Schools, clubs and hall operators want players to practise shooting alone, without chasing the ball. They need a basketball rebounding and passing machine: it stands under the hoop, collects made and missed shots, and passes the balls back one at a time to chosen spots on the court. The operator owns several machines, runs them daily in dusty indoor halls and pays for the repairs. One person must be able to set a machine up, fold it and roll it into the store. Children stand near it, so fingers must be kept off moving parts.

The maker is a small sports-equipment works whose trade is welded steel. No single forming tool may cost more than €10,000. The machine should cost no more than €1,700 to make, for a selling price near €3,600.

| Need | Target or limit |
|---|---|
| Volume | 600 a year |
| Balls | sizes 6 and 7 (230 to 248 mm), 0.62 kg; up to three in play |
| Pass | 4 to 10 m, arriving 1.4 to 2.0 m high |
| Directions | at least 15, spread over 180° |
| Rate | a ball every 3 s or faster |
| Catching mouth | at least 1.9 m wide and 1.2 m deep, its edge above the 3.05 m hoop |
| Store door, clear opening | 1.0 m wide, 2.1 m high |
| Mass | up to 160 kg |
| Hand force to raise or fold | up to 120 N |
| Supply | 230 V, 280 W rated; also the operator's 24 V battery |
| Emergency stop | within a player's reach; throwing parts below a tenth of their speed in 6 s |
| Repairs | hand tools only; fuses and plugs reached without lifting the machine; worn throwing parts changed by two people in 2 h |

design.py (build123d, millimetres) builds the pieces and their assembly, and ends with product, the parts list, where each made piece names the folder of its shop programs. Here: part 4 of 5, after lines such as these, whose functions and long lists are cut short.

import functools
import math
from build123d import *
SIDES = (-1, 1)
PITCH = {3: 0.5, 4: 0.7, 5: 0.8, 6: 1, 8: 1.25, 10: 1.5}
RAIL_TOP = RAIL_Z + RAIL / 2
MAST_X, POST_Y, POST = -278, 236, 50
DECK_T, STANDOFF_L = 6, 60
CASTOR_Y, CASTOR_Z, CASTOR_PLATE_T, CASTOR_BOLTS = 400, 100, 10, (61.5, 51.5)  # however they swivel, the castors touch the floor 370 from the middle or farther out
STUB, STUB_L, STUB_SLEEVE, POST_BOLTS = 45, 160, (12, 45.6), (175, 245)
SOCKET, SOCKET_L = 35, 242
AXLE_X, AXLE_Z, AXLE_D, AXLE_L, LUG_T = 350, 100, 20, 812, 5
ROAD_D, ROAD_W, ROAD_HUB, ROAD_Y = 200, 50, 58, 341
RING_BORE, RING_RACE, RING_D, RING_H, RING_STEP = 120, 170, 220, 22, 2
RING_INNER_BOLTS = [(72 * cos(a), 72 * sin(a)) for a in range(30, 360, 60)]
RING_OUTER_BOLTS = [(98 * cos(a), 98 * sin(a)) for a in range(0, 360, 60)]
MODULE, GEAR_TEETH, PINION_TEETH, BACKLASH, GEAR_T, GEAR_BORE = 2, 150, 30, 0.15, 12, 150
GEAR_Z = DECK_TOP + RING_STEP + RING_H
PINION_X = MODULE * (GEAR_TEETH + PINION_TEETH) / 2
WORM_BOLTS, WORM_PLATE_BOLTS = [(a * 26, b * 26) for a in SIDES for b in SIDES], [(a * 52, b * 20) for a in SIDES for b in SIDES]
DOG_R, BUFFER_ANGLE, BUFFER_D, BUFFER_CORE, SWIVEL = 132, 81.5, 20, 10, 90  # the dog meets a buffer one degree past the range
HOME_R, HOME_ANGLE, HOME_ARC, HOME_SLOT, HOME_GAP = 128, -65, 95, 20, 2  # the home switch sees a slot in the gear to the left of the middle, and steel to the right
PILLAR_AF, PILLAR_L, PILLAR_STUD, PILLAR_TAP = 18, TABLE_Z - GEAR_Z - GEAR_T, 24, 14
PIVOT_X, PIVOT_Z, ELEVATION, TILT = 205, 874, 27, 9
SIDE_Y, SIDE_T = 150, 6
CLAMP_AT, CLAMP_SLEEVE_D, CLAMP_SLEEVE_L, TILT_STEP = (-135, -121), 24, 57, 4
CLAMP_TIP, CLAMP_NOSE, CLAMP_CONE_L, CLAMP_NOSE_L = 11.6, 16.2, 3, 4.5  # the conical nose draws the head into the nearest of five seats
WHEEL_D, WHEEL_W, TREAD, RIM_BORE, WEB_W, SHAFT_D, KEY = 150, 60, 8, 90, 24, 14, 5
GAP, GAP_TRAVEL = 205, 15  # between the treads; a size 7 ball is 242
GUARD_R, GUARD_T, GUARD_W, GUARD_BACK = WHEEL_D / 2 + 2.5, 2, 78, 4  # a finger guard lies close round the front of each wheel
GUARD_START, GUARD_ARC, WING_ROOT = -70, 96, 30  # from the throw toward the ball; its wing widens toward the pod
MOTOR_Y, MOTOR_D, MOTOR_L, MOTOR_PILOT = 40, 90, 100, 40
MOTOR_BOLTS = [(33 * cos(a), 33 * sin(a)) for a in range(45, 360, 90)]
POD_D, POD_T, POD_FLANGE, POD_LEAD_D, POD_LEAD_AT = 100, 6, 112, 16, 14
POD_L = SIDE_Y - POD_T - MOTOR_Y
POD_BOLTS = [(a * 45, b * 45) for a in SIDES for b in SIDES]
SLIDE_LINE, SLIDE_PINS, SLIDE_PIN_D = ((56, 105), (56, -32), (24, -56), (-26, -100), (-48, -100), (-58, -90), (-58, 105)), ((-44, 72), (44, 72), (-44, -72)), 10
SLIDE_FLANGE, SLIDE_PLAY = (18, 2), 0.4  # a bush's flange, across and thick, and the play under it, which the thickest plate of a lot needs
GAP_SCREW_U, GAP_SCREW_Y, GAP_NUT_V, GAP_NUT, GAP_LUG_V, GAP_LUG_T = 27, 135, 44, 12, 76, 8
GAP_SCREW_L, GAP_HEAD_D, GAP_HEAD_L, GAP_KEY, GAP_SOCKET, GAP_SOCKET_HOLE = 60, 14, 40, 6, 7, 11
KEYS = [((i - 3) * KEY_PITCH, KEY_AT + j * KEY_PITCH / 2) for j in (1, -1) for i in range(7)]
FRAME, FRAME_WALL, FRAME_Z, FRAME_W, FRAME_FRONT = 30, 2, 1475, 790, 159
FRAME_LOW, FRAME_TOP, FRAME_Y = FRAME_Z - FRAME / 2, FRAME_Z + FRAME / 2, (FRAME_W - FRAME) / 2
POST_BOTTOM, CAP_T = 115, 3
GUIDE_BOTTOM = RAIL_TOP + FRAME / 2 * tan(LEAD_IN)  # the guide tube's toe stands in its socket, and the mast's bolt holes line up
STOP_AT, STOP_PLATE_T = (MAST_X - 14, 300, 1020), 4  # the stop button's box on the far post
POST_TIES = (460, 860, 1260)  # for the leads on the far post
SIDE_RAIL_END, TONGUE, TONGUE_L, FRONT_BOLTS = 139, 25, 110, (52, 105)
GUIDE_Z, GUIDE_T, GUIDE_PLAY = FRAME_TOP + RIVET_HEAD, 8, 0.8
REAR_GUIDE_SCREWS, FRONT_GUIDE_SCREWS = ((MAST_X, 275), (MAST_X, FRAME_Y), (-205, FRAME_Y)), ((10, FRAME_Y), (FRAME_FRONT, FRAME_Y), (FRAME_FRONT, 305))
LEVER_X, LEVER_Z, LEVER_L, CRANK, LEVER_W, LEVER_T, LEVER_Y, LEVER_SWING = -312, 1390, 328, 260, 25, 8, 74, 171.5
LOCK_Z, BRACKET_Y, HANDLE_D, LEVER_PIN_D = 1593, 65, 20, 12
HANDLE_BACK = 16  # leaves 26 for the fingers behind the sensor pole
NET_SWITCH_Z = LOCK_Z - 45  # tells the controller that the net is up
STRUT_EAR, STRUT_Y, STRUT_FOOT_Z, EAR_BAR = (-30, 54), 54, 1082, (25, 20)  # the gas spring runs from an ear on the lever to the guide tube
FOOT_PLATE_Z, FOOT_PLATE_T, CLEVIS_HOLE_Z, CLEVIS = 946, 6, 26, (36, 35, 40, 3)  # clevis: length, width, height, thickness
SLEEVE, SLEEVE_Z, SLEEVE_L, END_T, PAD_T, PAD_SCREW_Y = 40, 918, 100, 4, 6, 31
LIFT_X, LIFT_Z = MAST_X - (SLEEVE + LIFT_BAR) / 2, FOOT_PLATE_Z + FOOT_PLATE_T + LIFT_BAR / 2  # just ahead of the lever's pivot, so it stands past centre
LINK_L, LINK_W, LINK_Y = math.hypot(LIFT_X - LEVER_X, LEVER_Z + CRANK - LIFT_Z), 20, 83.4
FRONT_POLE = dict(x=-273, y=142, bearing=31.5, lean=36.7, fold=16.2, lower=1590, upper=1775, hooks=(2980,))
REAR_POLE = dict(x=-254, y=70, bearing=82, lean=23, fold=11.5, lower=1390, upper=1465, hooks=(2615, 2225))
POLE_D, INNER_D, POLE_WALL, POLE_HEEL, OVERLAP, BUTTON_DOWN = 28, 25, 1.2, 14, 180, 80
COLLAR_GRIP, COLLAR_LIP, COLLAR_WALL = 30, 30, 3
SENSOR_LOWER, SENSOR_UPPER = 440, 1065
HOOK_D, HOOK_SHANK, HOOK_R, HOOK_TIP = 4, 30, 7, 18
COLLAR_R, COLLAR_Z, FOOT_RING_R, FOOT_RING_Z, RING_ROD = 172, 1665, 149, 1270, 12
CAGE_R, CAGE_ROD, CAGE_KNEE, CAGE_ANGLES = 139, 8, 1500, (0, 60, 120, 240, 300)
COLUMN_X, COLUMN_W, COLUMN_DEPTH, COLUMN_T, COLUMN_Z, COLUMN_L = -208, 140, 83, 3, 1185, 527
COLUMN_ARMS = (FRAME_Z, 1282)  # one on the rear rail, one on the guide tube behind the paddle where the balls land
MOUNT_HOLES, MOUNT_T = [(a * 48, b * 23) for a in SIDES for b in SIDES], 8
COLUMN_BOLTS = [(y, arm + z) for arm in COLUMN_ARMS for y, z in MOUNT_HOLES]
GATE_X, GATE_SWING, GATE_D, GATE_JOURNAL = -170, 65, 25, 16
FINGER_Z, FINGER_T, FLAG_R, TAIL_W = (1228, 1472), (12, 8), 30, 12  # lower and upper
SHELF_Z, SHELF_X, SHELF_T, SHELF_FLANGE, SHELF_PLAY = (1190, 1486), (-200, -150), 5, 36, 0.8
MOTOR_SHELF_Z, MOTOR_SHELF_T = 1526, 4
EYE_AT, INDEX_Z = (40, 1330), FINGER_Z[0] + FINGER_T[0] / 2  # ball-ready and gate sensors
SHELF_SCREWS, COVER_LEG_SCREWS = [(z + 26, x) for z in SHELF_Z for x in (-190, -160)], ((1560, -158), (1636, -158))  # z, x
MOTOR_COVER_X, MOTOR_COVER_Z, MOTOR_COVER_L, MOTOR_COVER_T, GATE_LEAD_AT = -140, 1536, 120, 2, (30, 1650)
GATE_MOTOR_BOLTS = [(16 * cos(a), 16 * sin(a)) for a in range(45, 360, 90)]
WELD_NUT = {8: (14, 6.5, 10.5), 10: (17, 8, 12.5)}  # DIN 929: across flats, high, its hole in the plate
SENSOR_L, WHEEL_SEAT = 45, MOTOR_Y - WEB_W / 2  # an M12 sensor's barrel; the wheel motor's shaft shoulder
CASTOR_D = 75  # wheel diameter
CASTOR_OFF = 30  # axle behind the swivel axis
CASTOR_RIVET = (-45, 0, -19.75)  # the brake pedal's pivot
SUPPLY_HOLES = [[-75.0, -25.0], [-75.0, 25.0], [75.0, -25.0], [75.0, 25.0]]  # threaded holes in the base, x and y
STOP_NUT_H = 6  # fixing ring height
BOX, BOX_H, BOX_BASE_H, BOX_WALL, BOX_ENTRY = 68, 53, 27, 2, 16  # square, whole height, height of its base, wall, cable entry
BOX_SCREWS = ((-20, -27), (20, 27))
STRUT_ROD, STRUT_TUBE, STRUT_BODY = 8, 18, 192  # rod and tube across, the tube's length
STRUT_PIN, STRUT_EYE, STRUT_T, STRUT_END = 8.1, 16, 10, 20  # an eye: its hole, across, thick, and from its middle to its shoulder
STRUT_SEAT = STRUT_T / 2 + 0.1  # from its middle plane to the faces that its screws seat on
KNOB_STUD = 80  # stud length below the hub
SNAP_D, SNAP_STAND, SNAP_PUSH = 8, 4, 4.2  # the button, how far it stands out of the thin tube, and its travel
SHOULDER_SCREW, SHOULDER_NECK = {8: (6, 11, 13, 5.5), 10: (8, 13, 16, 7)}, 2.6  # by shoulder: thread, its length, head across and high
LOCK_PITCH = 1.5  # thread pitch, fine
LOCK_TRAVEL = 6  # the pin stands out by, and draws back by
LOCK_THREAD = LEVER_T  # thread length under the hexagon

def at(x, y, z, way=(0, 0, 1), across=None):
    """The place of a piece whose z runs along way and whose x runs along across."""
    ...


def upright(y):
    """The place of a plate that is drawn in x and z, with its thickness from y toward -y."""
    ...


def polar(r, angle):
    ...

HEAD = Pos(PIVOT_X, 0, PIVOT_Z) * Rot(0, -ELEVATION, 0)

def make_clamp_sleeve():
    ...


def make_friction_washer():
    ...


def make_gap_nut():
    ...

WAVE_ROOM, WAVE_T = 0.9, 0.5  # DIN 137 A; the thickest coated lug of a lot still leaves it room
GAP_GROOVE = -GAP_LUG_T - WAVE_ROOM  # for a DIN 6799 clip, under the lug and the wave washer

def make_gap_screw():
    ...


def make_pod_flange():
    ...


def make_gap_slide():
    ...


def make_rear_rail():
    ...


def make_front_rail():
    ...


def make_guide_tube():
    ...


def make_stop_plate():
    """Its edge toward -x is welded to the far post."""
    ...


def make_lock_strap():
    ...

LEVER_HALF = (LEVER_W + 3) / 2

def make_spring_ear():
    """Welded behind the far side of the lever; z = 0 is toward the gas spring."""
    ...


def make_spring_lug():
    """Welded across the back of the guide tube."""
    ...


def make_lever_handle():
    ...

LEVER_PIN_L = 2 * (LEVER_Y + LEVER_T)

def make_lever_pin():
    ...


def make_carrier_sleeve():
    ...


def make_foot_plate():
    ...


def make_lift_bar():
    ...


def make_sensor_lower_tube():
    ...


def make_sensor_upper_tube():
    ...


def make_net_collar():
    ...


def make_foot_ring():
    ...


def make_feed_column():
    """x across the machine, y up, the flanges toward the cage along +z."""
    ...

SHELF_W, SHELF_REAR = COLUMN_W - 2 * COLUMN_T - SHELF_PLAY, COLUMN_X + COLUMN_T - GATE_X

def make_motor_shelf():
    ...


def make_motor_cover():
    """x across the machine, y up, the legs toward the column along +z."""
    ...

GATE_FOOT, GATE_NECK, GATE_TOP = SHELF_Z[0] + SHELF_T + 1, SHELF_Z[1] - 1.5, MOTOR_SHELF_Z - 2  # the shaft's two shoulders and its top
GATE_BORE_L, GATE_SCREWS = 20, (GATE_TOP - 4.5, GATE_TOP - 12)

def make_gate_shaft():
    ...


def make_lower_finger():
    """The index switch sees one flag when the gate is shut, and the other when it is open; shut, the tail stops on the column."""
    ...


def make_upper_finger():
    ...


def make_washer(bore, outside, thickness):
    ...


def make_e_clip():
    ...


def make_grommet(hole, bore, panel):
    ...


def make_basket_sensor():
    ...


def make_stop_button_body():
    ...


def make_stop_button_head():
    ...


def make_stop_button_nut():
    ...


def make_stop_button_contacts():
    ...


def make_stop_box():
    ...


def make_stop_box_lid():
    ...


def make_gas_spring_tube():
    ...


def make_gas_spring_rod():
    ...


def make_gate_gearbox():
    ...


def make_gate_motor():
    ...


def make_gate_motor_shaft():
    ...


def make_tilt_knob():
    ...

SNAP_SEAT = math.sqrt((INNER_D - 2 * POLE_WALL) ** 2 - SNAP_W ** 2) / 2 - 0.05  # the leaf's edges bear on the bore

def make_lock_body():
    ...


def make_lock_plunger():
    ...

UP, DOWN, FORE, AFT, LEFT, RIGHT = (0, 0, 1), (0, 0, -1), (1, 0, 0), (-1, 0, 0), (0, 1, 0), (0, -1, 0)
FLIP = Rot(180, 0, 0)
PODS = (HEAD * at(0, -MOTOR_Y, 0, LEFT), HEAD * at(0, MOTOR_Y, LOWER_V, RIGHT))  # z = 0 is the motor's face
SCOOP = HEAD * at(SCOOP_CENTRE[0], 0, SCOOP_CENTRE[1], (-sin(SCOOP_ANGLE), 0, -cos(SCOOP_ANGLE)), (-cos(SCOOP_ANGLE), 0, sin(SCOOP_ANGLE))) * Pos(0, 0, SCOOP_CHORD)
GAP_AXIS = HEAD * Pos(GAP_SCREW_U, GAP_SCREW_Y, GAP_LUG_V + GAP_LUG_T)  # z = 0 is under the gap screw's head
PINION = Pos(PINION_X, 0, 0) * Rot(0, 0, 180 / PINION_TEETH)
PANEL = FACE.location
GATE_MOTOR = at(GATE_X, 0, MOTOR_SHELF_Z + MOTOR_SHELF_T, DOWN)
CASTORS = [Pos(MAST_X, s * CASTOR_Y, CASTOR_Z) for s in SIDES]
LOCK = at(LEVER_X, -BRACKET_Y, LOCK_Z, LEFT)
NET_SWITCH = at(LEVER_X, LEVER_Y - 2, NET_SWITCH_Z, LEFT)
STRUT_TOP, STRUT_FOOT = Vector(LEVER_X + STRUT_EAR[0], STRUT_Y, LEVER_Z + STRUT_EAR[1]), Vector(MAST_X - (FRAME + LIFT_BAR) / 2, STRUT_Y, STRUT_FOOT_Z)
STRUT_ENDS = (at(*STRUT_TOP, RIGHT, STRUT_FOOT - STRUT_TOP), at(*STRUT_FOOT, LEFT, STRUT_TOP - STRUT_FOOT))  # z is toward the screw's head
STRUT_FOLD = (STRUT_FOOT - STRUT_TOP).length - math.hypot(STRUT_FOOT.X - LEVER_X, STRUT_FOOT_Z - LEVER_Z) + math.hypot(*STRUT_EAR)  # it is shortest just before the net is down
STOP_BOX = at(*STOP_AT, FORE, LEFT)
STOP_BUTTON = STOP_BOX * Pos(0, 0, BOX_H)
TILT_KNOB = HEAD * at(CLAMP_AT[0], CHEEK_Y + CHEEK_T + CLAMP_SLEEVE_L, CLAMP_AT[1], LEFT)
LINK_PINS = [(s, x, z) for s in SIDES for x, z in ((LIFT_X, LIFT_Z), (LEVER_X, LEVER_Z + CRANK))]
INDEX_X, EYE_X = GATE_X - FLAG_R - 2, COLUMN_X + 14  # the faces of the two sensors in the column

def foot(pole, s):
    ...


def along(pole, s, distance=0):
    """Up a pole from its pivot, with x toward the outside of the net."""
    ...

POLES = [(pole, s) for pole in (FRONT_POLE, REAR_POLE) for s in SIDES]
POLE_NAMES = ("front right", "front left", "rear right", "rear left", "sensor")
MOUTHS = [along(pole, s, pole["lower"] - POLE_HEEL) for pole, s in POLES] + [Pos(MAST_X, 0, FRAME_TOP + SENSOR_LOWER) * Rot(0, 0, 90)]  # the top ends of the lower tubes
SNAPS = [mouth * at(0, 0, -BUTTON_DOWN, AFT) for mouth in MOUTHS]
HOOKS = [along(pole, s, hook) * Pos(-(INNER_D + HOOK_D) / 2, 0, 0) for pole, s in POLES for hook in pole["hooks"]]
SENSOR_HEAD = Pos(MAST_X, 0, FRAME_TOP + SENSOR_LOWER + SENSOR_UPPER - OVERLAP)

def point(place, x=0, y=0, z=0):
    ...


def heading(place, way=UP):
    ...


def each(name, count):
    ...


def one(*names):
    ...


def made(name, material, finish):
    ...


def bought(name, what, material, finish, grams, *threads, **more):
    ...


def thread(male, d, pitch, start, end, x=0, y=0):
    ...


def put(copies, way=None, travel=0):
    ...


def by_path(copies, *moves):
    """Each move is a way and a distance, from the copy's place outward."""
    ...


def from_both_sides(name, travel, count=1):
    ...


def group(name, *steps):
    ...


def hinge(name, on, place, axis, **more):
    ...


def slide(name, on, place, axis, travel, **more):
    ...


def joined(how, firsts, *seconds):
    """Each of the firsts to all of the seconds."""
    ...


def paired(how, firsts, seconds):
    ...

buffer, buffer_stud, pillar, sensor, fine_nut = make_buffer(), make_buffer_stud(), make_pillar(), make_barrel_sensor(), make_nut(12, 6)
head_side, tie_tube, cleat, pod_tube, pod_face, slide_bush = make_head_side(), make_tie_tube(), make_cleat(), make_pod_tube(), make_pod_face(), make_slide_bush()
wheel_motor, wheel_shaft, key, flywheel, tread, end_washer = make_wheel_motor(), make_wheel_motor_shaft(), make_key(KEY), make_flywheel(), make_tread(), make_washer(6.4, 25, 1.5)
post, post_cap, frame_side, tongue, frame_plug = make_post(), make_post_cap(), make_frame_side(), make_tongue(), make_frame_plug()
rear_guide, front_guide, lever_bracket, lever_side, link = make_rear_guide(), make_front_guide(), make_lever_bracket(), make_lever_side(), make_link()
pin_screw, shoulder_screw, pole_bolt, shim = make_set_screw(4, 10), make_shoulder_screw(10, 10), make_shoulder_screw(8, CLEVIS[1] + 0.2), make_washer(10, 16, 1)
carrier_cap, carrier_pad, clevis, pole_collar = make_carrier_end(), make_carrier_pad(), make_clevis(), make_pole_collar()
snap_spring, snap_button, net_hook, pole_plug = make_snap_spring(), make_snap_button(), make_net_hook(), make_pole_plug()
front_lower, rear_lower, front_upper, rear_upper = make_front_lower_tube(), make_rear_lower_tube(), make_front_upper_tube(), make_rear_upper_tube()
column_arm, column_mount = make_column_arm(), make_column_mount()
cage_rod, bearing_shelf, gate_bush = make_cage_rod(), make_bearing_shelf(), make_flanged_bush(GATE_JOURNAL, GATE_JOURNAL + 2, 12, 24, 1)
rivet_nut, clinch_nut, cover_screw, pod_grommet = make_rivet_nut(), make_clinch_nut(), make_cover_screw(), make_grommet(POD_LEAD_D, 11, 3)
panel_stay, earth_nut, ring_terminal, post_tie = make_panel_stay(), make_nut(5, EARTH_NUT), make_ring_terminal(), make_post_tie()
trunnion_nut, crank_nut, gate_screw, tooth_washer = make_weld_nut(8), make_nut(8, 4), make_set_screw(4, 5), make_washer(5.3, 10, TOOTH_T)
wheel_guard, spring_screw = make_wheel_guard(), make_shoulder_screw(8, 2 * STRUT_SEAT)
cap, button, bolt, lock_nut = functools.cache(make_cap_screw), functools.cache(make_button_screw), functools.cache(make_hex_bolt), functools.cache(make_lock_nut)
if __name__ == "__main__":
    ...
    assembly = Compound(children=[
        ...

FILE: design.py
        HEAD * at(CLAMP_AT[0], SIDE_Y + SIDE_T, CLAMP_AT[1], LEFT) * make_friction_washer(),  # Friction washer-1
        TILT_KNOB * Pos(0, 0, -CLAMP_SLEEVE_L - CLAMP_NOSE_L) * make_clamp_sleeve(),  # Clamp sleeve-1
        TILT_KNOB * make_tilt_knob(),  # Tilt knob-1
        *[pod * Pos(0, 0, -POD_L) * pod_tube for pod in PODS],  # Pod tube
        *[pod * pod_face for pod in PODS],  # Pod face
        *[pod * Rot(0, 0, GUARD_START) * Pos(0, 0, GUARD_W / 2 - GUARD_BACK) * wheel_guard for pod in PODS],  # Wheel guard
        *[pod * at(-POD_D / 2, 0, POD_LEAD_AT - POD_L, AFT) * pod_grommet for pod in PODS],  # Pod grommet
        PODS[0] * Pos(0, 0, -POD_L - POD_T) * make_pod_flange(),  # Pod flange-1
        *[PODS[0] * Pos(x, y, -POD_L) * cap(6, 12) for x, y in POD_BOLTS],  # Pod screw
        PODS[1] * Pos(0, 0, -POD_L - POD_T) * make_gap_slide(),  # Gap slide-1
        HEAD * Pos(GAP_SCREW_U, SIDE_Y - POD_T, GAP_NUT_V) * Rot(0, 0, 180) * make_gap_nut(),  # Gap nut-1
        *[PODS[1] * Pos(x, y, -POD_L - POD_T) * slide_bush for x, y in SLIDE_PINS],  # Slide bush
        *[PODS[1] * Pos(x, y, SLIDE_PLAY + SLIDE_FLANGE[1] - POD_L) * cap(6, 14) for x, y in SLIDE_PINS],  # Slide screw
        GAP_AXIS * make_gap_screw(),  # Gap screw-1
        GAP_AXIS * Pos(0, 0, GAP_GROOVE + (WAVE_ROOM - WAVE_T) / 2) * make_washer(8.4, 16, WAVE_T),  # Wave washer-1
        GAP_AXIS * Pos(0, 0, GAP_GROOVE - 0.7) * make_e_clip(),  # E-clip-1
        *[pod * wheel_motor for pod in PODS],  # Wheel motor
        *[pod * wheel_shaft for pod in PODS],  # Wheel motor shaft
        *[pod * Pos(x, y, POD_T) * cap(6, 16) for pod in PODS for x, y in MOTOR_BOLTS],  # Wheel motor screw
        *[pod * at(SHAFT_D / 2 - 3, 0, MOTOR_Y, FORE) * key for pod in PODS],  # Key
        *[pod * Pos(0, 0, MOTOR_Y) * flywheel for pod in PODS],  # Flywheel
        *[pod * Pos(0, 0, MOTOR_Y) * tread for pod in PODS],  # Tread
        *[pod * Pos(0, 0, WHEEL_SEAT + WEB_W) * end_washer for pod in PODS],  # End washer
        *[pod * Pos(0, 0, WHEEL_SEAT + WEB_W + 1.5) * cap(6, 16) for pod in PODS],  # End screw

        *[Pos(MAST_X, s * POST_Y, POST_BOTTOM) * post for s in SIDES],  # Post
        *[Pos(MAST_X, s * POST_Y, FRAME_LOW - CAP_T) * post_cap for s in SIDES],  # Post cap
        *[Pos(MAST_X, POST_Y, z) * post_tie for z in POST_TIES],  # Post tie
        *[at(MAST_X, s * (POST_Y + POST / 2), z, (0, s, 0)) * bolt(8, 65) for s in SIDES for z in POST_BOLTS],  # Post bolt
        *[at(MAST_X, s * (POST_Y - POST / 2), z, (0, -s, 0)) * lock_nut(8) for s in SIDES for z in POST_BOLTS],  # Post nut
        at(MAST_X, -FRAME_W / 2, FRAME_Z, LEFT, UP) * make_rear_rail(),  # Rear rail-1
        *[at(MAST_X + FRAME / 2, s * FRAME_Y, FRAME_Z, FORE) * frame_side for s in SIDES],  # Frame side
        at(FRAME_FRONT, -FRAME_W / 2, FRAME_Z, LEFT, UP) * make_front_rail(),  # Front rail-1
        *[at(FRAME_FRONT - FRAME / 2 - TONGUE_L, s * FRAME_Y, FRAME_Z, FORE) * tongue for s in SIDES],  # Tongue
        *[at(x, s * FRAME_W / 2, FRAME_Z, (0, s, 0)) * bolt(6, 40) for s in SIDES for x in FRONT_BOLTS],  # Frame bolt
        *[at(x, s * (FRAME_W / 2 - FRAME), FRAME_Z, (0, -s, 0)) * lock_nut(6) for s in SIDES for x in FRONT_BOLTS],  # Frame nut
        *[at(x, s * FRAME_W / 2, FRAME_Z, (0, s, 0)) * frame_plug for s in SIDES for x in (MAST_X, FRAME_FRONT)],  # Frame plug
        *[Pos(x, s * y, FRAME_TOP) * rivet_nut for s in SIDES for x, y in REAR_GUIDE_SCREWS + FRONT_GUIDE_SCREWS],  # Guide nut
        *[place * front_guide for place in (Pos(0, 0, GUIDE_Z + GUIDE_T) * FLIP, Pos(0, 0, GUIDE_Z))],  # Front guide
        *[place * rear_guide for place in (Pos(0, 0, GUIDE_Z + GUIDE_T) * FLIP, Pos(0, 0, GUIDE_Z))],  # Rear guide
        *[Pos(x, s * y, GUIDE_Z + GUIDE_T) * button(5, 20) for s in SIDES for x, y in REAR_GUIDE_SCREWS + FRONT_GUIDE_SCREWS],  # Guide screw
        Pos(MAST_X, 0, GUIDE_BOTTOM) * make_guide_tube(),  # Guide tube-1
        *[at(MAST_X + FRAME / 2, 0, z, FORE) * column_arm for z in COLUMN_ARMS],  # Column arm
        *[at(COLUMN_X - MOUNT_T, 0, z, FORE, LEFT) * column_mount for z in COLUMN_ARMS],  # Column mount
        STOP_BOX * Pos(0, 0, -STOP_PLATE_T) * make_stop_plate(),  # Stop plate-1
        STOP_BOX * make_stop_box(),  # Stop box-1
        *[STOP_BOX * Pos(x, y, BOX_WALL) * button(4, 8) for x, y in BOX_SCREWS],  # Stop box screw
        STOP_BOX * at(0, -BOX / 2, BOX_BASE_H / 2, RIGHT) * make_grommet(BOX_ENTRY, 4, BOX_WALL),  # Stop box grommet-1
        STOP_BUTTON * FLIP * make_stop_box_lid(),  # Stop box lid-1
        STOP_BUTTON * make_stop_button_body(),  # Stop button body-1
        STOP_BUTTON * make_stop_button_head(),  # Stop button head-1
        STOP_BUTTON * make_stop_button_nut(),  # Stop button nut-1
        STOP_BUTTON * make_stop_button_contacts(),  # Stop button contacts-1

        *[Pos(LEVER_X, 0, LEVER_Z) * upright(y) * lever_bracket for y in (-BRACKET_Y, BRACKET_Y + LEVER_T)],  # Lever bracket
        at(MAST_X - POLE_D / 2, 0, LOCK_Z, AFT, LEFT) * make_lock_strap(),  # Lock strap-1
        *[Pos(LEVER_X, 0, LEVER_Z) * upright(y) * lever_side for y in (-LEVER_Y, LEVER_Y + LEVER_T)],  # Lever side
        at(LEVER_X - HANDLE_BACK, -LEVER_Y, LEVER_Z + LEVER_L, LEFT, UP) * make_lever_handle(),  # Lever handle-1
        at(LEVER_X, -LEVER_PIN_L / 2, LEVER_Z, LEFT) * make_lever_pin(),  # Lever pin-1
        *[at(LEVER_X - LEVER_PIN_D / 2 - 10, s * (BRACKET_Y + LEVER_T / 2), LEVER_Z, AFT) * pin_screw for s in SIDES],  # Pin set screw
        LOCK * make_lock_body(),  # Lock body-1
        LOCK * make_lock_plunger(),  # Lock plunger-1
        NET_SWITCH * sensor,  # Net switch-1
        at(LEVER_X - LEVER_HALF - EAR_BAR[0] / 2, STRUT_Y + STRUT_SEAT, STRUT_TOP.Z, LEFT) * make_spring_ear(),  # Spring ear-1
        at(STRUT_FOOT.X, -FRAME / 2, STRUT_FOOT_Z, LEFT) * make_spring_lug(),  # Spring lug-1
        STRUT_ENDS[0] * make_gas_spring_tube(),  # Gas spring tube-1
        STRUT_ENDS[1] * make_gas_spring_rod(),  # Gas spring rod-1
        *[end * Pos(0, 0, -STRUT_SEAT) * spring_screw for end in STRUT_ENDS],  # Spring screw
        *[Pos(LIFT_X, 0, LIFT_Z) * Rot(0, -math.degrees(math.asin((LIFT_X - LEVER_X) / LINK_L)), 0) * upright(y) * link for y in (-LINK_Y, LINK_Y + LEVER_T)],  # Link
        *[at(x, s * LEVER_PIN_L / 2, z, (0, s, 0)) * shoulder_screw for s, x, z in LINK_PINS],  # Shoulder screw
        *[at(x, s * LEVER_PIN_L / 2, z, (0, s, 0)) * shim for s, x, z in LINK_PINS],  # Shim
        *[at(LEVER_X, s * LEVER_Y, LEVER_Z + CRANK, (0, -s, 0)) * crank_nut for s in SIDES],  # Crank nut
        Pos(MAST_X, 0, SLEEVE_Z) * make_carrier_sleeve(),  # Carrier sleeve-1
        *[Pos(MAST_X, 0, z) * carrier_cap for z in (SLEEVE_Z - END_T, SLEEVE_Z + SLEEVE_L)],  # Carrier end
        *[Pos(MAST_X, 0, z) * carrier_pad for z in (SLEEVE_Z - END_T - PAD_T, SLEEVE_Z + SLEEVE_L + END_T)],  # Carrier pad
        *[at(MAST_X, s * PAD_SCREW_Y, SLEEVE_Z + SLEEVE_L / 2 + e * (SLEEVE_L / 2 + END_T + PAD_T), (0, 0, e)) * button(4, 10) for e in SIDES for s in SIDES],  # Pad screw
        Pos(MAST_X, 0, FOOT_PLATE_Z) * make_foot_plate(),  # Foot plate-1
        at(LIFT_X, -LEVER_PIN_L / 2, LIFT_Z, LEFT) * make_lift_bar(),  # Lift bar-1
        *[foot(pole, s) * Pos(0, 0, -CLEVIS_HOLE_Z) * clevis for pole, s in POLES],  # Clevis
        *[foot(pole, s) * at(0, -side * (CLEVIS[1] / 2 + 0.1), 0, (0, side, 0)) * pole_bolt for (pole, s), side in zip(POLES, (-1, 1, 1, -1))],  # Pole bolt
        *[foot(pole, s) * at(0, side * (CLEVIS[1] / 2 + 0.1), 0, (0, side, 0)) * lock_nut(6) for (pole, s), side in zip(POLES, (1, -1, -1, 1))],  # Pole nut

        *[along(FRONT_POLE, s, -POLE_HEEL) * front_lower for s in SIDES],  # Front lower tube
        *[along(REAR_POLE, s, -POLE_HEEL) * rear_lower for s in SIDES],  # Rear lower tube
        MOUTHS[4] * Pos(0, 0, -SENSOR_LOWER) * make_sensor_lower_tube(),  # Sensor lower tube-1
        *[mouth * pole_collar for mouth in MOUTHS],  # Pole collar
        *[mouth * Pos(0, 0, -OVERLAP) * front_upper for mouth in MOUTHS[:2]],  # Front upper tube
        *[mouth * Pos(0, 0, -OVERLAP) * rear_upper for mouth in MOUTHS[2:4]],  # Rear upper tube
        MOUTHS[4] * Pos(0, 0, -OVERLAP) * make_sensor_upper_tube(),  # Sensor upper tube-1
        *[place * snap_spring for place in SNAPS],  # Snap spring
        *[place * snap_button for place in SNAPS],  # Snap button
        *[hook * net_hook for hook in HOOKS],  # Net hook
        *[mouth * Pos(0, 0, pole["upper"] - OVERLAP) * pole_plug for mouth, (pole, _) in zip(MOUTHS, POLES)],  # Pole plug
        SENSOR_HEAD * make_basket_sensor(),  # Basket sensor-1

        at(COLUMN_X, 0, COLUMN_Z, FORE, LEFT) * make_feed_column(),  # Feed column-1
        *[at(COLUMN_X + COLUMN_T, y, z, FORE) * cap(6, 12) for y, z in COLUMN_BOLTS],  # Column screw
        Pos(0, 0, COLLAR_Z) * make_net_collar(),  # Net collar-1
        Pos(0, 0, FOOT_RING_Z) * make_foot_ring(),  # Foot ring-1
        *[Rot(0, 0, a) * Pos(CAGE_R, 0, CAGE_KNEE) * cage_rod for a in CAGE_ANGLES],  # Cage rod
        Pos(GATE_X, 0, MOTOR_SHELF_Z) * make_motor_shelf(),  # Motor shelf-1
        *[Pos(GATE_X, 0, z) * bearing_shelf for z in SHELF_Z],  # Bearing shelf
        *[at(x, s * COLUMN_W / 2, z, (0, s, 0)) * button(5, 8) for s in SIDES for z, x in SHELF_SCREWS],  # Shelf screw
        at(MOTOR_COVER_X, 0, MOTOR_COVER_Z, AFT, RIGHT) * make_motor_cover(),  # Motor cover-1
        *[at(x, s * (SHELF_W / 2 - MOTOR_COVER_T), z, (0, -s, 0)) * clinch_nut for s in SIDES for z, x in COVER_LEG_SCREWS],  # Motor cover nut
        *[at(x, s * COLUMN_W / 2, z, (0, s, 0)) * button(5, 8) for s in SIDES for z, x in COVER_LEG_SCREWS],  # Motor cover screw
        *[place * gate_bush for place in (at(GATE_X, 0, SHELF_Z[0] + SHELF_T), at(GATE_X, 0, SHELF_Z[1], DOWN))],  # Gate bush
        Pos(GATE_X, 0, GATE_FOOT) * make_gate_shaft(),  # Gate shaft-1
        Pos(GATE_X, 0, FINGER_Z[0]) * make_lower_finger(),  # Lower finger-1
        Pos(GATE_X, 0, FINGER_Z[1]) * Rot(0, 0, -GATE_SWING) * make_upper_finger(),  # Upper finger-1
        GATE_MOTOR * make_gate_gearbox(),  # Gate gearbox-1
        GATE_MOTOR * make_gate_motor(),  # Gate motor-1
        GATE_MOTOR * make_gate_motor_shaft(),  # Gate motor shaft-1
        *[GATE_MOTOR * Pos(x, y, MOTOR_SHELF_T) * cap(4, 10) for x, y in GATE_MOTOR_BOLTS],  # Gate motor screw
        *[at(GATE_X + GATE_JOURNAL / 2, 0, z, FORE) * gate_screw for z in GATE_SCREWS],  # Gate set screw
        at(INDEX_X, 0, INDEX_Z, FORE) * sensor,  # Index switch-1
        at(EYE_X, *EYE_AT, FORE) * sensor,  # Ball eye-1
        at(COLUMN_X, *GATE_LEAD_AT, AFT) * make_grommet(20, 15, COLUMN_T),  # Column grommet-1
    ])

    STEEL, BLACK, HOUSING = "mild steel S235", "black paint", "#b9bba8 plastic"
    PAINTED = ("Side rail", "Rear member", "Front member", "Upright", "Deck", "Panel stay", "Castor plate", "Post stub", "Stub sleeve", "Guide socket", "Axle lug",
               "Rear panel", "Hood stay", "Head side", "Cleat", "Gap lug", "Pod tube", "Pod face", "Pod flange", "Gap slide", "Gap nut",
               "Post", "Post cap", "Rear rail", "Frame side", "Front rail", "Tongue", "Guide tube", "Column arm", "Column mount", "Lever bracket", "Lock strap",
               "Lever side", "Lever handle", "Link", "Carrier sleeve", "Carrier end", "Foot plate", "Lift bar", "Clevis", "Net hook", "Feed column", "Cage rod",
               "Bearing shelf", "Motor shelf", "Motor cover", "Gate shaft", "Hatch", "Wheel guard", "Stop plate", "Spring ear", "Spring lug")
    HARD_WORKED = ("Axle", "Turntable", "Left cheek", "Right cheek", "Tie tube", "Net collar", "Foot ring", "Lower finger", "Upper finger",
                   *[f"{pole} {tube} tube" for pole in ("Front", "Rear", "Sensor") for tube in ("lower", "upper")])
    PLATED = ("Axle spacer", "Motor plate", "Stop dog", "Pillar", "Tray", "Nose plate", "Trunnion", "Clamp sleeve", "Gap screw", "Lever pin")
    # Every screw in a tapped hole goes in with thread locker.
    STANDARD = {"Castor bolt": "ISO4017 M8x12", "Ring screw": "ISO4762 M8x20", "Swivel motor screw": "ISO4762 M5x14", "Motor plate screw": "ISO4762 M6x12", "Pinion set screw": "ISO4026 M5x8",
                "Fine nut": "ISO4035 M12x1", "Dog screw": "ISO4762 M8x20", "Turntable screw": "ISO4762 M8x16", "Tray screw": "ISO7380 M5x16", "Supply screw": "ISO7380 M4x5",
                "Main board screw": "ISO7380 M3x6", "Rear panel screw": "ISO7380 M5x10", "Inlet screw": "ISO10642 M3x10", "Inlet nut": "ISO10511 M3",
                "Socket nut": "ISO4035 M16x1", "Earth stud": "ISO7380 M5x20", "Earth nut": "ISO4032 M5", "Earth lock nut": "ISO7040 M5", "Standoff screw": "ISO4762 M6x16",
                "Tub screw": "ISO7380 M5x8", "Clip screw": "ISO7380 M4x8", "Cheek screw": "ISO4762 M5x10", "Stay screw": "ISO7380 M5x8", "Hood screw": "ISO7380 M5x10", "Panel screw": "ISO7380 M3x6",
                "Scoop screw": "ISO7380 M5x8", "Trunnion screw": "ISO7380 M8x25", "Pod screw": "ISO4762 M6x12", "Slide screw": "ISO4762 M6x14", "Wave washer": "DIN137 M8",
                "E-clip": "DIN6799 6", "Wheel motor screw": "ISO4762 M6x16", "End screw": "ISO4762 M6x16", "Post bolt": "ISO4017 M8x65", "Post nut": "ISO7040 M8",
                "Frame bolt": "ISO4017 M6x40", "Frame nut": "ISO7040 M6", "Guide screw": "ISO7380 M5x20", "Pad screw": "ISO7380 M4x10", "Crank nut": "ISO4035 M8",
                "Pole nut": "ISO7040 M6", "Column screw": "ISO4762 M6x12", "Shelf screw": "ISO7380 M5x8", "Motor cover screw": "ISO7380 M5x8",
                "Gate motor screw": "ISO4762 M4x10", "Gate set screw": "ISO4026 M4x5", "Pin set screw": "ISO4026 M4x10",
                "Stay nut": "CLINCH M5", "Motor cover nut": "CLINCH M5", "Hatch nut": "CLINCH M5", "Hatch screw": "ISO7380 M5x8", "Mast socket nut": "ISO4035 M20x1", "Stop box screw": "ISO7380 M4x8"}
    ROAD_WHEEL, CASTOR, CAP = "rubber wheel 200 x 50 on a black nylon centre, bore 20, 205 kg", "swivel castor with brake, 75 x 25 PU, plate 77 x 67, 75 kg", "push-on axle cap 20 mm, domed, steel"
    RING, BUFFER = "sealed ball slewing ring bearing 120 x 220 x 24", "rubber-sleeved stop pin 20 x 20 on a steel core, M8 stud"
    WORM, THROW = "worm gear motor 24 V 50 W, 40:1, 75 rpm, 3.5 N m, with Hall encoder and a slip clutch set to 6 N m", "permanent-magnet DC motor 24 V 120 W, 2100 rpm, 0.55 N m, with Hall pickup"
    PLANETARY, PSU = "planetary gear motor 42 mm, 24 V, 60 rpm, 5 N m", "enclosed power supply 24 V 600 W, 25 A, 225 x 124 x 41"
    INLET, STOP = "IEC appliance inlet with switch and fuse, C14, 10 A, screwed", "emergency stop button 22 mm, 40 mm head, twist release, 2 NC"
    TOGGLE, KNOB, PLUNGER = "change-over toggle switch M12, 24 V 30 A", "star knob 63 with an M10 x 80 stud", "short index plunger M12x1.5, pin 6, travel 6"
    INDUCTIVE, BARREL = "inductive proximity switch M12 x 1, 24 V, NPN, 4 mm", thread(True, 12, 1, -0.5, -SENSOR_L)
    SNAP, STOP_HOUSING = "tube snap button clip 8 mm, single, for tube 25 x 1.2", "push-button box for one 22 mm unit, 68 x 68 x 53, with a screwed lid"
    GAS_SPRING = "damped gas spring with eyes 8/18, stroke 150, length 385, 400 N"
    RIVET_NUT = ("blind rivet nut M5, reduced head, sheet 0.5-3, steel", "zinc steel", "zinc steel", 1.64, thread(False, 5, 0.8, -6.4, -11.9))
    SMALL_STANDOFF = ("brass hexagon standoff M3 x 10, tapped at both ends", "brass", "brass", 1.76, thread(False, 3, 0.5, 0, 5), thread(False, 3, 0.5, 10, 5))
    pieces = {
        **{k: v for name in PAINTED for k, v in made(name, STEEL, BLACK).items()},
        **{k: v for name in HARD_WORKED for k, v in made(name, "structural steel S355", BLACK).items()},
        **{k: v for name in PLATED for k, v in made(name, STEEL, "zinc steel").items()},
        **{name: {"bought": size} for name, size in STANDARD.items()},
        **made("Base cover", "ABS", HOUSING), **made("Tub", "ABS", HOUSING), **made("Hood", "ABS", HOUSING),
        **made("Port liner", "ABS", "black plastic"), **made("Scoop", "ABS", "black plastic"), **made("Panel", "ABS", "black plastic"), **made("Name plate", "ABS", "black plastic"),
        **made("Swivel gear", STEEL, "blackened steel"), **made("Pinion", "steel C45", "blackened steel"), **made("Flywheel", STEEL, "blackened steel"),
        **made("Tread", "TPU", "dark grey plastic"), **made("Slide bush", "phosphor bronze", "bronze"), **made("Friction washer", "phenolic laminate", "brown plastic"),
        **made("Front guide", "acetal (POM)", "black plastic"), **made("Rear guide", "acetal (POM)", "black plastic"), **made("Carrier pad", "acetal (POM)", "black plastic"),
        **made("Pole collar", "ABS", "black plastic"), **made("Main board", "FR4", "green"), **made("Panel board", "FR4", "green"),
        **bought("Wheel centre", ROAD_WHEEL, "PA6", "black plastic", 440), **bought("Tyre", ROAD_WHEEL, "rubber", "black rubber", 800),
        **bought("Cap washer", CAP, "spring steel", "zinc steel", 1.52, flexible=True), **bought("Axle cap", CAP, "zinc steel", "chrome", 6.49),
        **bought("Castor top", CASTOR, "zinc steel", "zinc steel", 153), **bought("Castor fork", CASTOR, "zinc steel", "zinc steel", 232),
        **bought("Castor wheel", CASTOR, "rubber", "#5a2018 plastic", 87), **bought("Castor pedal", CASTOR, "zinc steel", "black lacquer", 39),
        **bought("Inner ring", RING, "bearing steel", "steel", 1900, *[thread(False, 8, 1.25, 0, RING_H, x, y) for x, y in RING_INNER_BOLTS]),
        **bought("Outer ring", RING, "bearing steel", "steel", 2550, *[thread(False, 8, 1.25, RING_H, 0, x, y) for x, y in RING_OUTER_BOLTS]),
        **bought("Swivel motor", WORM, "aluminium and steel", "aluminium", 1550, *[thread(False, 5, 0.8, 0, -12, x, y) for x, y in WORM_BOLTS]),
        **bought("Swivel motor shaft", WORM, "steel C45", "steel", 62),
        **bought("Buffer", BUFFER, "rubber", "black rubber", 5), **bought("Buffer stud", BUFFER, "zinc steel", "zinc steel", 19, thread(True, 8, 1.25, 0, -12)),
        **{k: v for name in ("Home switch", "Index switch", "Net switch") for k, v in bought(name, INDUCTIVE, "brass", "nickel", 24, BARREL).items()},
        **bought("Ball eye", "diffuse photoelectric sensor M12 x 1, 24 V, NPN, 200 mm", "brass", "nickel", 22, BARREL),
        **bought("Basket sensor", "ultrasonic sensor head 24 V, NPN, with a taught switching window within 100 to 800 mm, an M8 plug and a spigot for 25 mm tube", "ABS", "black plastic", 60),
        **bought("Power supply", PSU, "aluminium", "aluminium", 980, *[thread(False, 4, 0.7, 0, 4, x, y) for x, y in SUPPLY_HOLES]),
        **bought("Terminal cover", PSU, "PC", "clear", 2.6),
        **bought("Rail nut", *RIVET_NUT), **bought("Guide nut", *RIVET_NUT),
        **bought("Cover screw", "connector bolt M6 x 16, flat head 14.5 x 2, zinc steel", "zinc steel", "zinc steel", 5, thread(True, 6, 1, -16, -2)),
        **bought("Ring terminal", "crimp ring terminal M5, bare, 0.5-1.5 mm2", "copper, tinned", "tin", 0.51),
        **bought("Inlet cover", "insulating cover for an inlet of 27.5 x 47.5, ears at 40", "PC", "black plastic", 13),
        **bought("Tooth washer", "serrated lock washer DIN 6798 A M5, for earthing", "spring steel", "zinc steel", 0.25),
        **bought("Wide clip", "nylon P-clip 12 mm, 10 wide, M4, black", "PA6", "black plastic", 0.95, flexible=True),
        **bought("Narrow clip", "nylon P-clip 10 mm, 10 wide, M4, black", "PA6", "black plastic", 0.85, flexible=True),
        **bought("Post tie", "cable tie 4.8 x 300, nylon, 220 N", "PA66", "black plastic", 2, flexible=True),
        **bought("Pod grommet", "rubber grommet for a 16 mm hole, 16 x 11, 3 mm panel", "rubber", "black rubber", 1.6, flexible=True),
        **bought("Main standoff", *SMALL_STANDOFF), **bought("Panel standoff", *SMALL_STANDOFF),
        **bought("Cover standoff", "brass hexagon standoff M6 x 60, tapped at both ends", "brass", "brass", 38.92, thread(False, 6, 1, 0, 14), thread(False, 6, 1, 60, 46)),
        **bought("Mains inlet", INLET, "PA6", "black plastic", 28), **bought("Mains rocker", INLET, "PC", "red plastic", 1.5),
        **bought("Stop button body", STOP, "PA6", "black plastic", 14, thread(True, 22, 1.5, -13, -0.5)), **bought("Stop button head", STOP, "PA6", "red plastic", 14),
        **bought("Stop button nut", STOP, "PA6", "grey plastic", 4, thread(False, 22, 1.5, -BOX_WALL - STOP_NUT_H, -BOX_WALL)),
        **bought("Stop button contacts", STOP, "PA6", "grey plastic", 28),
        **bought("Stop box", STOP_HOUSING, "PC", "black plastic", 33), **bought("Stop box lid", STOP_HOUSING, "PC", "yellow plastic", 34),
        **bought("Stop box grommet", "rubber grommet for a 16 mm hole, 16 x 4, 2 mm panel", "rubber", "black rubber", 2, flexible=True),
        **bought("Source switch", TOGGLE, "brass and thermoset", "black plastic", 26, thread(True, 12, 1, 0.5, 12)), **bought("Source switch lever", TOGGLE, "brass", "chrome", 4),
        **bought("Battery socket", "panel socket for a battery lead, 2 poles, 24 V 30 A, M16", "brass", "nickel", 16, thread(True, 16, 1, 0, -18)),
        **bought("Mast socket", "keyed circular panel socket M20, 16 poles, 5 A", "brass and PA6", "nickel", 24, thread(True, 20, 1, -0.5, -14), thread(True, 20, 1, 11, 2.5)),
        **bought("Mast plug", "keyed circular plug M20, 16 poles, 5 A, with a cable clamp", "brass and PA6", "nickel", 40, thread(False, 20, 1, 3, 11)),
        **bought("Column grommet", "rubber grommet for a 20 mm hole, 20 x 15, 3 mm panel", "rubber", "black rubber", 2.1, flexible=True),
        **bought("Cord connector", "IEC 60320 C13 connector, 10 A, moulded on a cord 3 x 1 mm2", "PVC", "black plastic", 28),
        **bought("Mains plug", "earthed mains plug, 10 A, moulded on a cord 3 x 1 mm2", "PVC", "black plastic", 50),
        **bought("Panel key", "tactile key switch 12 x 12 with a 10 mm cap", "PBT", "dark grey plastic", 1.5),
        **bought("Display", "LED display module, 3 x 3 digits, I2C, 5 V 0.2 A, 150 x 30", "PC", "#401018 plastic", 48),
        **bought("Trunnion bush", "short flanged plain bush 20 x 23 x 6.5, flange 30, plastic", "filled PA6", "dark grey plastic", 1.6),
        **bought("Gate bush", "flanged plain bush 16 x 18 x 12, flange 24, plastic", "filled PA6", "dark grey plastic", 1.22),
        **bought("Trunnion nut", "hexagon weld nut DIN 929 M8", "mild steel", BLACK, 6.2, thread(False, 8, 1.25, -1, WELD_NUT[8][1])),
        **bought("Clamp nut", "hexagon weld nut DIN 929 M10", "mild steel", BLACK, 11, thread(False, 10, 1.5, -1, WELD_NUT[10][1])),
        **bought("Tilt knob", KNOB, "steel stud with a PA6 knob", "black", 119, thread(True, 10, 1.5, 0, -KNOB_STUD)),
        **bought("Wheel motor", THROW, "steel, copper and ferrite", "black lacquer", 2700, *[thread(False, 6, 1, 0, -12, x, y) for x, y in MOTOR_BOLTS]),
        **bought("Wheel motor shaft", THROW, "steel C45", "steel", 143, thread(False, 6, 1, WHEEL_SEAT + WEB_W - 0.5, WHEEL_SEAT + WEB_W - 18.5)),
        **bought("Key", "parallel key DIN6885 A 5 x 5 x 20, steel C45", "steel C45", "bright steel", 3.71),
        **bought("Pinion key", "parallel key DIN6885 A 4 x 4 x 20, steel C45", "steel C45", "bright steel", 2.4),
        **bought("End washer", "large or penny washer M6, 25 x 1.5, zinc steel", "mild steel", "zinc steel", 5.4),
        **bought("Frame plug", "ribbed plug for tube 30 x 30 x 2", "polyethylene", "black plastic", 5), **bought("Pole plug", "ribbed plug for tube 25 x 1.2", "polyethylene", "black plastic", 3.5),
        **bought("Lock body", PLUNGER, "zinc steel", "zinc steel", 11, thread(True, 12, 1.5, -1, -LOCK_THREAD)), **bought("Lock plunger", PLUNGER, "steel pin with a PA6 knob", "black", 14),
        **bought("Shoulder screw", "shoulder screw 10 x 10, M8, ISO 7379, 12.9", "alloy steel 12.9", "blackened steel", 20.4, thread(True, 8, 1.25, -SHOULDER_NECK, -13)),
        **bought("Pole bolt", "shoulder screw 8 x 35, M6, ISO 7379, 12.9", "alloy steel 12.9", "blackened steel", 21, thread(True, 6, 1, -SHOULDER_NECK, -11)),
        **bought("Spring screw", "shoulder screw 8 x 10, M6, ISO 7379, 12.9", "alloy steel 12.9", "blackened steel", 11, thread(True, 6, 1, -SHOULDER_NECK, -11)),

        **bought("Gas spring tube", GAS_SPRING, "steel", "black lacquer", 145), **bought("Gas spring rod", GAS_SPRING, "steel", "chrome", 95),
        **bought("Shim", "shim ring 10 x 16 x 1, steel, DIN 988", "steel", "steel", 0.96),
        **bought("Snap spring", SNAP, "spring steel", "zinc steel", 4.6, flexible=True), **bought("Snap button", SNAP, "steel", "zinc steel", 2.5),
        **bought("Gate gearbox", PLANETARY, "steel and zinc", "steel", 350, *[thread(False, 4, 0.7, 0, -8, x, y) for x, y in GATE_MOTOR_BOLTS]),
        **bought("Gate motor", PLANETARY, "zinc steel", "grey zinc steel", 340), **bought("Gate motor shaft", PLANETARY, "steel C45", "steel", 11.8),
    }
    pieces["Deck"]["threads"] = [thread(False, 12, 1, 0, DECK_T, *polar(HOME_R, HOME_ANGLE))]
    pieces["Pillar"]["threads"] = [thread(True, 8, 1.25, -PILLAR_STUD, 2 - GEAR_T), thread(False, 8, 1.25, PILLAR_L, PILLAR_L - PILLAR_TAP)]
    pieces["Lever bracket"]["threads"] = [thread(False, 12, pitch, 0, LEVER_T, 0, z - LEVER_Z) for z, pitch in ((LOCK_Z, LOCK_PITCH), (NET_SWITCH_Z, 1))]
    pieces["Feed column"]["threads"] = [thread(False, 12, 1, 0, COLUMN_T, y, z - COLUMN_Z) for y, z in (EYE_AT, (0, INDEX_Z))]
    pieces["Gap screw"]["threads"] = [thread(True, 8, 1.25, -GAP_SCREW_L, GAP_GROOVE - 4)]
    pieces["Gap nut"]["threads"] = [thread(False, 8, 1.25, 0, GAP_NUT, 0, SIDE_Y - POD_T - GAP_SCREW_Y)]

    LOWERS, UPPERS = [[*each(f"Front {tube} tube", 2), *each(f"Rear {tube} tube", 2), f"Sensor {tube} tube-1"] for tube in ("lower", "upper")]
    GUIDES, TIPS = each("Front guide", 2) + each("Rear guide", 2), [*each("Pole plug", 4), "Basket sensor-1"]
    POLE_HOOKS = (["Net hook-1"], ["Net hook-2"], ["Net hook-3", "Net hook-4"], ["Net hook-5", "Net hook-6"], [])
    WHEEL_SETS = [[f"{name}-{n}" for name in ("Wheel motor shaft", "Key", "Flywheel", "Tread", "End washer", "End screw")] for n in (1, 2)]
    MOTOR_SCREWS = each("Wheel motor screw", 4), each("Wheel motor screw", 8)[4:]
    ROADSIDES = (("right", 1, -1), ("left", 2, 1))
    bodies = {
        "frame": ["Deck-1"],
        **{f"{hand} road wheel": [f"Wheel centre-{n}", f"Tyre-{n}"] for hand, n, _ in ROADSIDES},
        **{f"{hand} castor": [f"Castor fork-{n}"] for hand, n, _ in ROADSIDES},
        **{f"{hand} brake": [f"Castor pedal-{n}"] for hand, n, _ in ROADSIDES},
        **{f"{hand} castor wheel": [f"Castor wheel-{n}"] for hand, n, _ in ROADSIDES},
        "pinion": one("Swivel motor shaft", "Pinion key", "Pinion", "Pinion set screw"),
        "swivel": [*one("Outer ring", "Swivel gear", "Stop dog", "Dog screw", "Turntable", "Tub", "Left cheek", "Right cheek", "Hood", "Port liner", "Panel", "Panel board", "Display", "Name plate"),
                   *each("Pillar", 6), *each("Turntable screw", 6), *one("Wide clip", "Narrow clip"), *each("Clip screw", 2), *each("Tub screw", 5),
                   *each("Cheek screw", 8), *each("Trunnion bush", 2), *each("Hood stay", 2),
                   *each("Stay nut", 4), *each("Stay screw", 4), *each("Hood screw", 4), *each("Panel standoff", 6), *each("Panel screw", 12), *each("Panel key", len(KEYS))],
        "tilt": [*one("Gap lug", "Scoop", "Friction washer", "Clamp nut", "Pod tube", "Pod face", "Wheel guard", "Pod grommet", "Pod flange", "Wheel motor", "Wave washer"),
                 *each("Head side", 2), *each("Tie tube", 3), *each("Cleat", 2), *each("Scoop screw", 4), *each("Trunnion", 2), *each("Trunnion nut", 2), *each("Trunnion screw", 2),
                 *each("Pod screw", 4), *each("Slide bush", 3), *each("Slide screw", 3), *MOTOR_SCREWS[0]],
        "tilt lock": one("Tilt knob", "Clamp sleeve"),
        "gap screw": one("Gap screw", "E-clip"),
        "gap": ["Gap slide-1", "Gap nut-1", "Pod tube-2", "Pod face-2", "Wheel guard-2", "Pod grommet-2", "Wheel motor-2", *MOTOR_SCREWS[1]],
        "upper wheel": WHEEL_SETS[0],
        "lower wheel": WHEEL_SETS[1],
        "gate": [*one("Gate shaft", "Gate motor shaft", "Lower finger", "Upper finger"), *each("Gate set screw", 2)],
        "lever lock": ["Lock plunger-1"],
        "lever": [*each("Lever side", 2), *one("Lever handle", "Spring ear", "Spring screw"), "Shoulder screw-2", "Shoulder screw-4", "Shim-2", "Shim-4", *each("Crank nut", 2)],
        "gas spring": ["Gas spring tube-1"],
        "gas spring rod": ["Gas spring rod-1"],
        "right link": ["Link-1"],
        "left link": ["Link-2"],
        "carrier": [*one("Carrier sleeve", "Foot plate", "Lift bar"), *each("Carrier end", 2), *each("Carrier pad", 2), *each("Pad screw", 4), *each("Clevis", 4),
                    *each("Pole bolt", 4), *each("Pole nut", 4), "Shoulder screw-1", "Shoulder screw-3", "Shim-1", "Shim-3"],
        **{f"{name} pole": [LOWERS[n], f"Pole collar-{n + 1}"] for n, name in enumerate(POLE_NAMES[:4])},
        **{f"{name} tip": [UPPERS[n], f"Snap spring-{n + 1}", TIPS[n], *POLE_HOOKS[n]] for n, name in enumerate(POLE_NAMES)},
        **{f"{name} button": [f"Snap button-{n + 1}"] for n, name in enumerate(POLE_NAMES)},
    }

    joins = [
        *joined("weld", each("Side rail", 2), "Rear member-1", "Front member-1"), *paired("weld", each("Upright", 4), 2 * each("Side rail", 2)),
        *joined("weld", each("Upright", 4), "Deck-1"), *joined("weld", [*each("Castor plate", 2), "Guide socket-1"], "Rear member-1"),
        *paired("weld", each("Castor plate", 2), each("Side rail", 2)), *paired("weld", each("Post stub", 2), each("Castor plate", 2)),
        *paired("weld", each("Axle lug", 2), each("Side rail", 2)), *joined("weld", each("Axle lug", 2), "Axle-1"), *joined("press", each("Cap washer", 2), "Axle-1"),
        *paired("crimp", each("Rail nut", 10), 5 * each("Side rail", 2)), *paired("press", each("Stay nut", 4), 2 * each("Hood stay", 2)),
        *paired("crimp", each("Guide nut", 12), [tube for n in (1, 2) for tube in ("Rear rail-1", f"Frame side-{n}", "Front rail-1") for _ in SIDES]),
        *joined("press", each("Motor cover nut", 4), "Motor cover-1"), *paired("snap", each("Pod grommet", 2), each("Pod tube", 2)),
        *joined("weld", each("Stub sleeve", 4)[:2], "Post stub-1"), *joined("weld", each("Stub sleeve", 4)[2:], "Post stub-2"),
        *paired("weld", each("Panel stay", 4), [f"Upright-{n}" for n in (1, 1, 2, 2)]), *joined("tie", each("Post tie", 3), "Post-2"),
        *joined("press", each("Hatch nut", 4), "Rear panel-1"), ["Stop box grommet-1", "Stop box-1", "snap"], ["Column grommet-1", "Feed column-1", "snap"], ["Cord connector-1", "Mains inlet-1", "press"],
        ["Trunnion bush-1", "Right cheek-1", "press"], ["Trunnion bush-2", "Left cheek-1", "press"],
        *joined("glue", one("Port liner", "Panel", "Name plate"), "Hood-1"), *joined("solder", [*each("Panel key", len(KEYS)), "Display-1"], "Panel board-1"),
        *joined("weld", each("Tie tube", 3), *each("Head side", 2)), *paired("weld", each("Cleat", 2), each("Head side", 2)), ["Gap lug-1", "Head side-2", "weld"],
        *paired("weld", each("Trunnion nut", 2), each("Head side", 2)), ["Clamp nut-1", "Head side-2", "weld"], ["Clamp sleeve-1", "Tilt knob-1", "glue"],
        ["Friction washer-1", "Head side-2", "glue"], *paired("weld", each("Pod face", 2), each("Pod tube", 2)), *paired("weld", one("Pod flange", "Gap slide"), each("Pod tube", 2)),
        *paired("weld", each("Wheel guard", 2), each("Pod face", 2)), ["Gap nut-1", "Gap slide-1", "weld"], ["E-clip-1", "Gap screw-1", "snap"],
        ["Pinion key-1", "Swivel motor shaft-1", "press"], *paired("press", each("Key", 2), each("Wheel motor shaft", 2)), *paired("overmould", each("Tread", 2), each("Flywheel", 2)),
        *paired("weld", each("Post cap", 2), each("Post", 2)), ["Stop plate-1", "Post-2", "weld"], ["Spring lug-1", "Guide tube-1", "weld"], ["Spring ear-1", "Lever side-2", "weld"],
        *joined("weld", [*each("Post cap", 2), *each("Frame side", 2), *each("Lever bracket", 2), *one("Guide tube", "Column arm", "Sensor lower tube")], "Rear rail-1"),
        ["Column arm-2", "Guide tube-1", "weld"], *paired("weld", each("Column mount", 2), each("Column arm", 2)),
        *joined("weld", [*each("Lever bracket", 2), "Sensor lower tube-1"], "Lock strap-1"),
        *joined("weld", each("Tongue", 2), "Front rail-1"), *paired("press", each("Frame plug", 4), 2 * one("Rear rail", "Front rail")),
        *joined("weld", each("Lever side", 2), "Lever handle-1"),
        *joined("weld", [*each("Carrier end", 2), "Foot plate-1"], "Carrier sleeve-1"), *joined("weld", [*each("Clevis", 4), "Lift bar-1"], "Foot plate-1"),
        *paired("glue", each("Pole collar", 5), LOWERS), *paired("press", each("Pole plug", 4), UPPERS), ["Basket sensor-1", UPPERS[4], "glue"], *paired("clamp", each("Snap spring", 5), UPPERS),
        *[[hook, tube, "weld"] for hooks, tube in zip(POLE_HOOKS, UPPERS) for hook in hooks],
        *joined("weld", one("Net collar", "Foot ring", "Motor shelf"), "Feed column-1"), *joined("weld", each("Cage rod", 5), "Net collar-1", "Foot ring-1"),
        *joined("weld", one("Lower finger", "Upper finger"), "Gate shaft-1"), *paired("press", each("Gate bush", 2), each("Bearing shelf", 2)),
    ]

    THROW_WAY, GAP_WAY, FACE_WAY, SCOOP_WAY = heading(HEAD, FORE), heading(HEAD), heading(PANEL), heading(SCOOP)
    back = lambda way: [-v for v in way]
    GAP_TURN, LIFT = 360 * GAP_TRAVEL / PITCH[8], SLEEVE_Z - END_T - PAD_T - RAIL_TOP - SOCKET_L
    UNLOCK = 360 * (CLAMP_NOSE_L + 0.75) / PITCH[10]
    RETRACT = [min(pole["hooks"]) - HOOK_R + 0.7 - (pole["lower"] - POLE_HEEL + COLLAR_LIP) for pole, _ in POLES] + [SENSOR_LOWER - OVERLAP]
    joints = [
        hinge("swivel", "frame", (0, 0, GEAR_Z), UP, range=[-SWIVEL, SWIVEL]),
        hinge("pinion", "frame", (PINION_X, 0, GEAR_Z), UP),
        hinge("tilt", "swivel", point(HEAD), RIGHT, range=[-TILT, TILT], after={"tilt lock": UNLOCK}, holds_by=["Clamp sleeve-1", "Left cheek-1"]),
        {**hinge("tilt lock", "tilt", point(TILT_KNOB), LEFT, range=[0, 8 * 360], comes_out=True), "type": "screw", "pitch": PITCH[10]},
        hinge("upper wheel", "tilt", point(PODS[0], z=MOTOR_Y), RIGHT),
        hinge("gap screw", "tilt", point(GAP_AXIS), GAP_WAY, range=[-GAP_TURN, GAP_TURN], holds_by=["Wave washer-1", "Gap screw-1"]),
        slide("gap", "tilt", point(PODS[1], z=-POD_L), GAP_WAY, [-GAP_TRAVEL, GAP_TRAVEL]),
        hinge("lower wheel", "gap", point(PODS[1], z=MOTOR_Y), LEFT),
        hinge("gate", "frame", (GATE_X, 0, SHELF_Z[1]), UP, range=[0, GATE_SWING]),
        slide("lever lock", "frame", point(LOCK), LEFT, [0, LOCK_TRAVEL], holds_by=["Lock plunger-1", "Lock body-1"]),
        hinge("lever", "frame", (LEVER_X, 0, LEVER_Z), RIGHT, range=[0, LEVER_SWING], after={"lever lock": LOCK_TRAVEL}, holds_by=["Lock plunger-1", "Lever side-1"]),
        *[hinge(f"{hand} link", "lever", (LEVER_X, s * (LINK_Y + LEVER_T / 2), LEVER_Z + CRANK), RIGHT) for hand, _, s in ROADSIDES],
        hinge("gas spring", "lever", STRUT_TOP, RIGHT),
        slide("gas spring rod", "gas spring", point(STRUT_ENDS[0], STRUT_END + STRUT_BODY), heading(STRUT_ENDS[0], FORE), [-STRUT_FOLD, 0]),
        slide("carrier", "frame", (MAST_X, 0, SLEEVE_Z + SLEEVE_L / 2), UP, [-LIFT, 0]),
        *[hinge(f"{name} pole", "carrier", point(foot(pole, s)), heading(foot(pole, s), LEFT), range=[-pole["fold"], 0]) for name, (pole, s) in zip(POLE_NAMES, POLES)],
        *[slide(f"{name} tip", f"{name} pole" if n < 4 else "frame", point(MOUTHS[n]), heading(MOUTHS[n]), [-RETRACT[n], 0], comes_out=True,
                after={f"{name} button": SNAP_PUSH}, holds_by=[f"Snap button-{n + 1}", LOWERS[n]]) for n, name in enumerate(POLE_NAMES)],
        *[slide(f"{name} button", f"{name} tip", point(SNAPS[n], z=SNAP_SEAT), heading(SNAPS[n], DOWN), [0, SNAP_PUSH], holds_by=[f"Snap button-{n + 1}", f"Snap spring-{n + 1}"])
          for n, name in enumerate(POLE_NAMES)],
        *[hinge(f"{hand} road wheel", "frame", (AXLE_X, s * (ROAD_Y + ROAD_HUB / 2), AXLE_Z), LEFT) for hand, _, s in ROADSIDES],
        *[hinge(f"{hand} castor", "frame", point(CASTORS[n - 1]), UP) for hand, n, _ in ROADSIDES],
        *[hinge(f"{hand} brake", f"{hand} castor", point(CASTORS[n - 1], *CASTOR_RIVET), RIGHT, range=[0, 12], holds_by=[f"Castor pedal-{n}", f"Castor fork-{n}"]) for hand, n, _ in ROADSIDES],
        *[hinge(f"{hand} castor wheel", f"{hand} castor", point(CASTORS[n - 1], -CASTOR_OFF, 0, CASTOR_D / 2 - CASTOR_Z), LEFT) for hand, n, _ in ROADSIDES],
    ]

    def from_within(name):
        return [by_path(copies, (way, 20), (UP, 150)) for copies, way in ((each(name, 2), LEFT), (each(name, 4)[2:], RIGHT))]

    def earth_steps(n, way, travel):
        inside = (f"Tooth washer-{n}", f"Earth nut-{n}", f"Ring terminal-{2 * n - 1}", f"Ring terminal-{2 * n}", f"Earth lock nut-{n}")
        return [put([f"Earth stud-{n}"], back(way), 100), *[put([copy], way, travel) for copy in inside]]

    def pod_steps(n, plate):
        inward = heading(PODS[n])
        return group(f"pod {n + 1}", put([f"Pod tube-{n + 1}"]), put([f"Pod face-{n + 1}"], inward, 20), put([plate], back(inward), 20), *[put(["Gap nut-1"], GAP_WAY, 30)] * n,
                     put([f"Wheel guard-{n + 1}"], THROW_WAY, 40), put([f"Pod grommet-{n + 1}"], back(THROW_WAY), 30), put([f"Wheel motor-{n + 1}", f"Wheel motor shaft-{n + 1}"], back(inward), 180), put(MOTOR_SCREWS[n], inward, 70),
                     by_path([f"Key-{n + 1}"], (THROW_WAY, 10), (inward, 60)))

    def wheel_steps(n):
        inward = heading(PODS[n])
        return [group(f"wheel {n + 1}", put([f"Flywheel-{n + 1}"]), {"put": [f"Tread-{n + 1}"], "in_place": "poured"}), by_path([f"@wheel {n + 1}"], (inward, 70), (THROW_WAY, 200)),
                *[by_path([f"{name}-{n + 1}"], (inward, 40), (THROW_WAY, 120)) for name in ("End washer", "End screw")]]

    def tip_steps(n):
        way, inside = heading(MOUTHS[n]), heading(MOUTHS[n], AFT)
        return [group(f"{POLE_NAMES[n]} tip", put([UPPERS[n]]), *[put(POLE_HOOKS[n], inside, 40)] * (n < 4), put([f"Snap spring-{n + 1}"], back(way), 130), put([TIPS[n]], way, 40)),
                put([f"@{POLE_NAMES[n]} tip"], way, OVERLAP + 60), put([f"Snap button-{n + 1}"], inside, 20)]

    order = [
        put(each("Side rail", 2)), put(["Rear member-1"], AFT, 60), put(["Front member-1"], FORE, 60), put(each("Upright", 4), UP, 30), put(["Deck-1"], UP, 30),
        by_path(each("Panel stay", 2), (RIGHT, 120)), by_path(each("Panel stay", 4)[2:], (LEFT, 120)),
        put(each("Castor plate", 2), DOWN, 30), put(each("Post stub", 2), UP, 250), *from_both_sides("Stub sleeve", 70, 2),
        put(["Guide socket-1"], UP, 200), *from_both_sides("Axle lug", 100), put(["Axle-1"], LEFT, AXLE_L),
        *[put([f"Castor {part}-{n}" for part in ("top", "fork", "wheel", "pedal")], DOWN, 40) for n in (1, 2)],
        *[by_path(each("Castor bolt", 8)[k::2], (DOWN, 16), (way, 90)) for k, way in enumerate((RIGHT, LEFT))],
        *from_both_sides("Axle spacer", 210),
        *[put([f"{name}-{n}" for name in unit], (0, s, 0), 80) for _, n, s in ROADSIDES for unit in (("Wheel centre", "Tyre"), ("Cap washer", "Axle cap"))],
        put(one("Inner ring", "Outer ring"), UP, 70), put(each("Ring screw", 6), DOWN, 350), *[put([f"Buffer-{n}", f"Buffer stud-{n}"], UP, 80) for n in (1, 2)],
        group("gear", put(["Swivel gear-1"]), put(["Stop dog-1"], DOWN, 20), put(["Dog screw-1"], DOWN, 40)), put(["@gear"], UP, 70), put(each("Pillar", 6), UP, 50),
        group("swivel drive", put(one("Swivel motor", "Swivel motor shaft")), put(["Motor plate-1"], UP, 60), put(each("Swivel motor screw", 4), UP, 60),
              put(["Pinion key-1"], heading(PINION, FORE), 90), put(["Pinion-1"], UP, 60), put(["Pinion set screw-1"], heading(PINION, LEFT), 160)),
        put(["@swivel drive"], DOWN, 400), put(each("Motor plate screw", 4), DOWN, 350),
        put(["Home switch-1"], DOWN, 350), put(["Fine nut-1"], DOWN, 350),
        put(each("Cover standoff", 4), UP, 70), put(each("Standoff screw", 4), DOWN, 100),
        *earth_steps(2, DOWN, 350), put(each("Rail nut", 10), DOWN, 120),
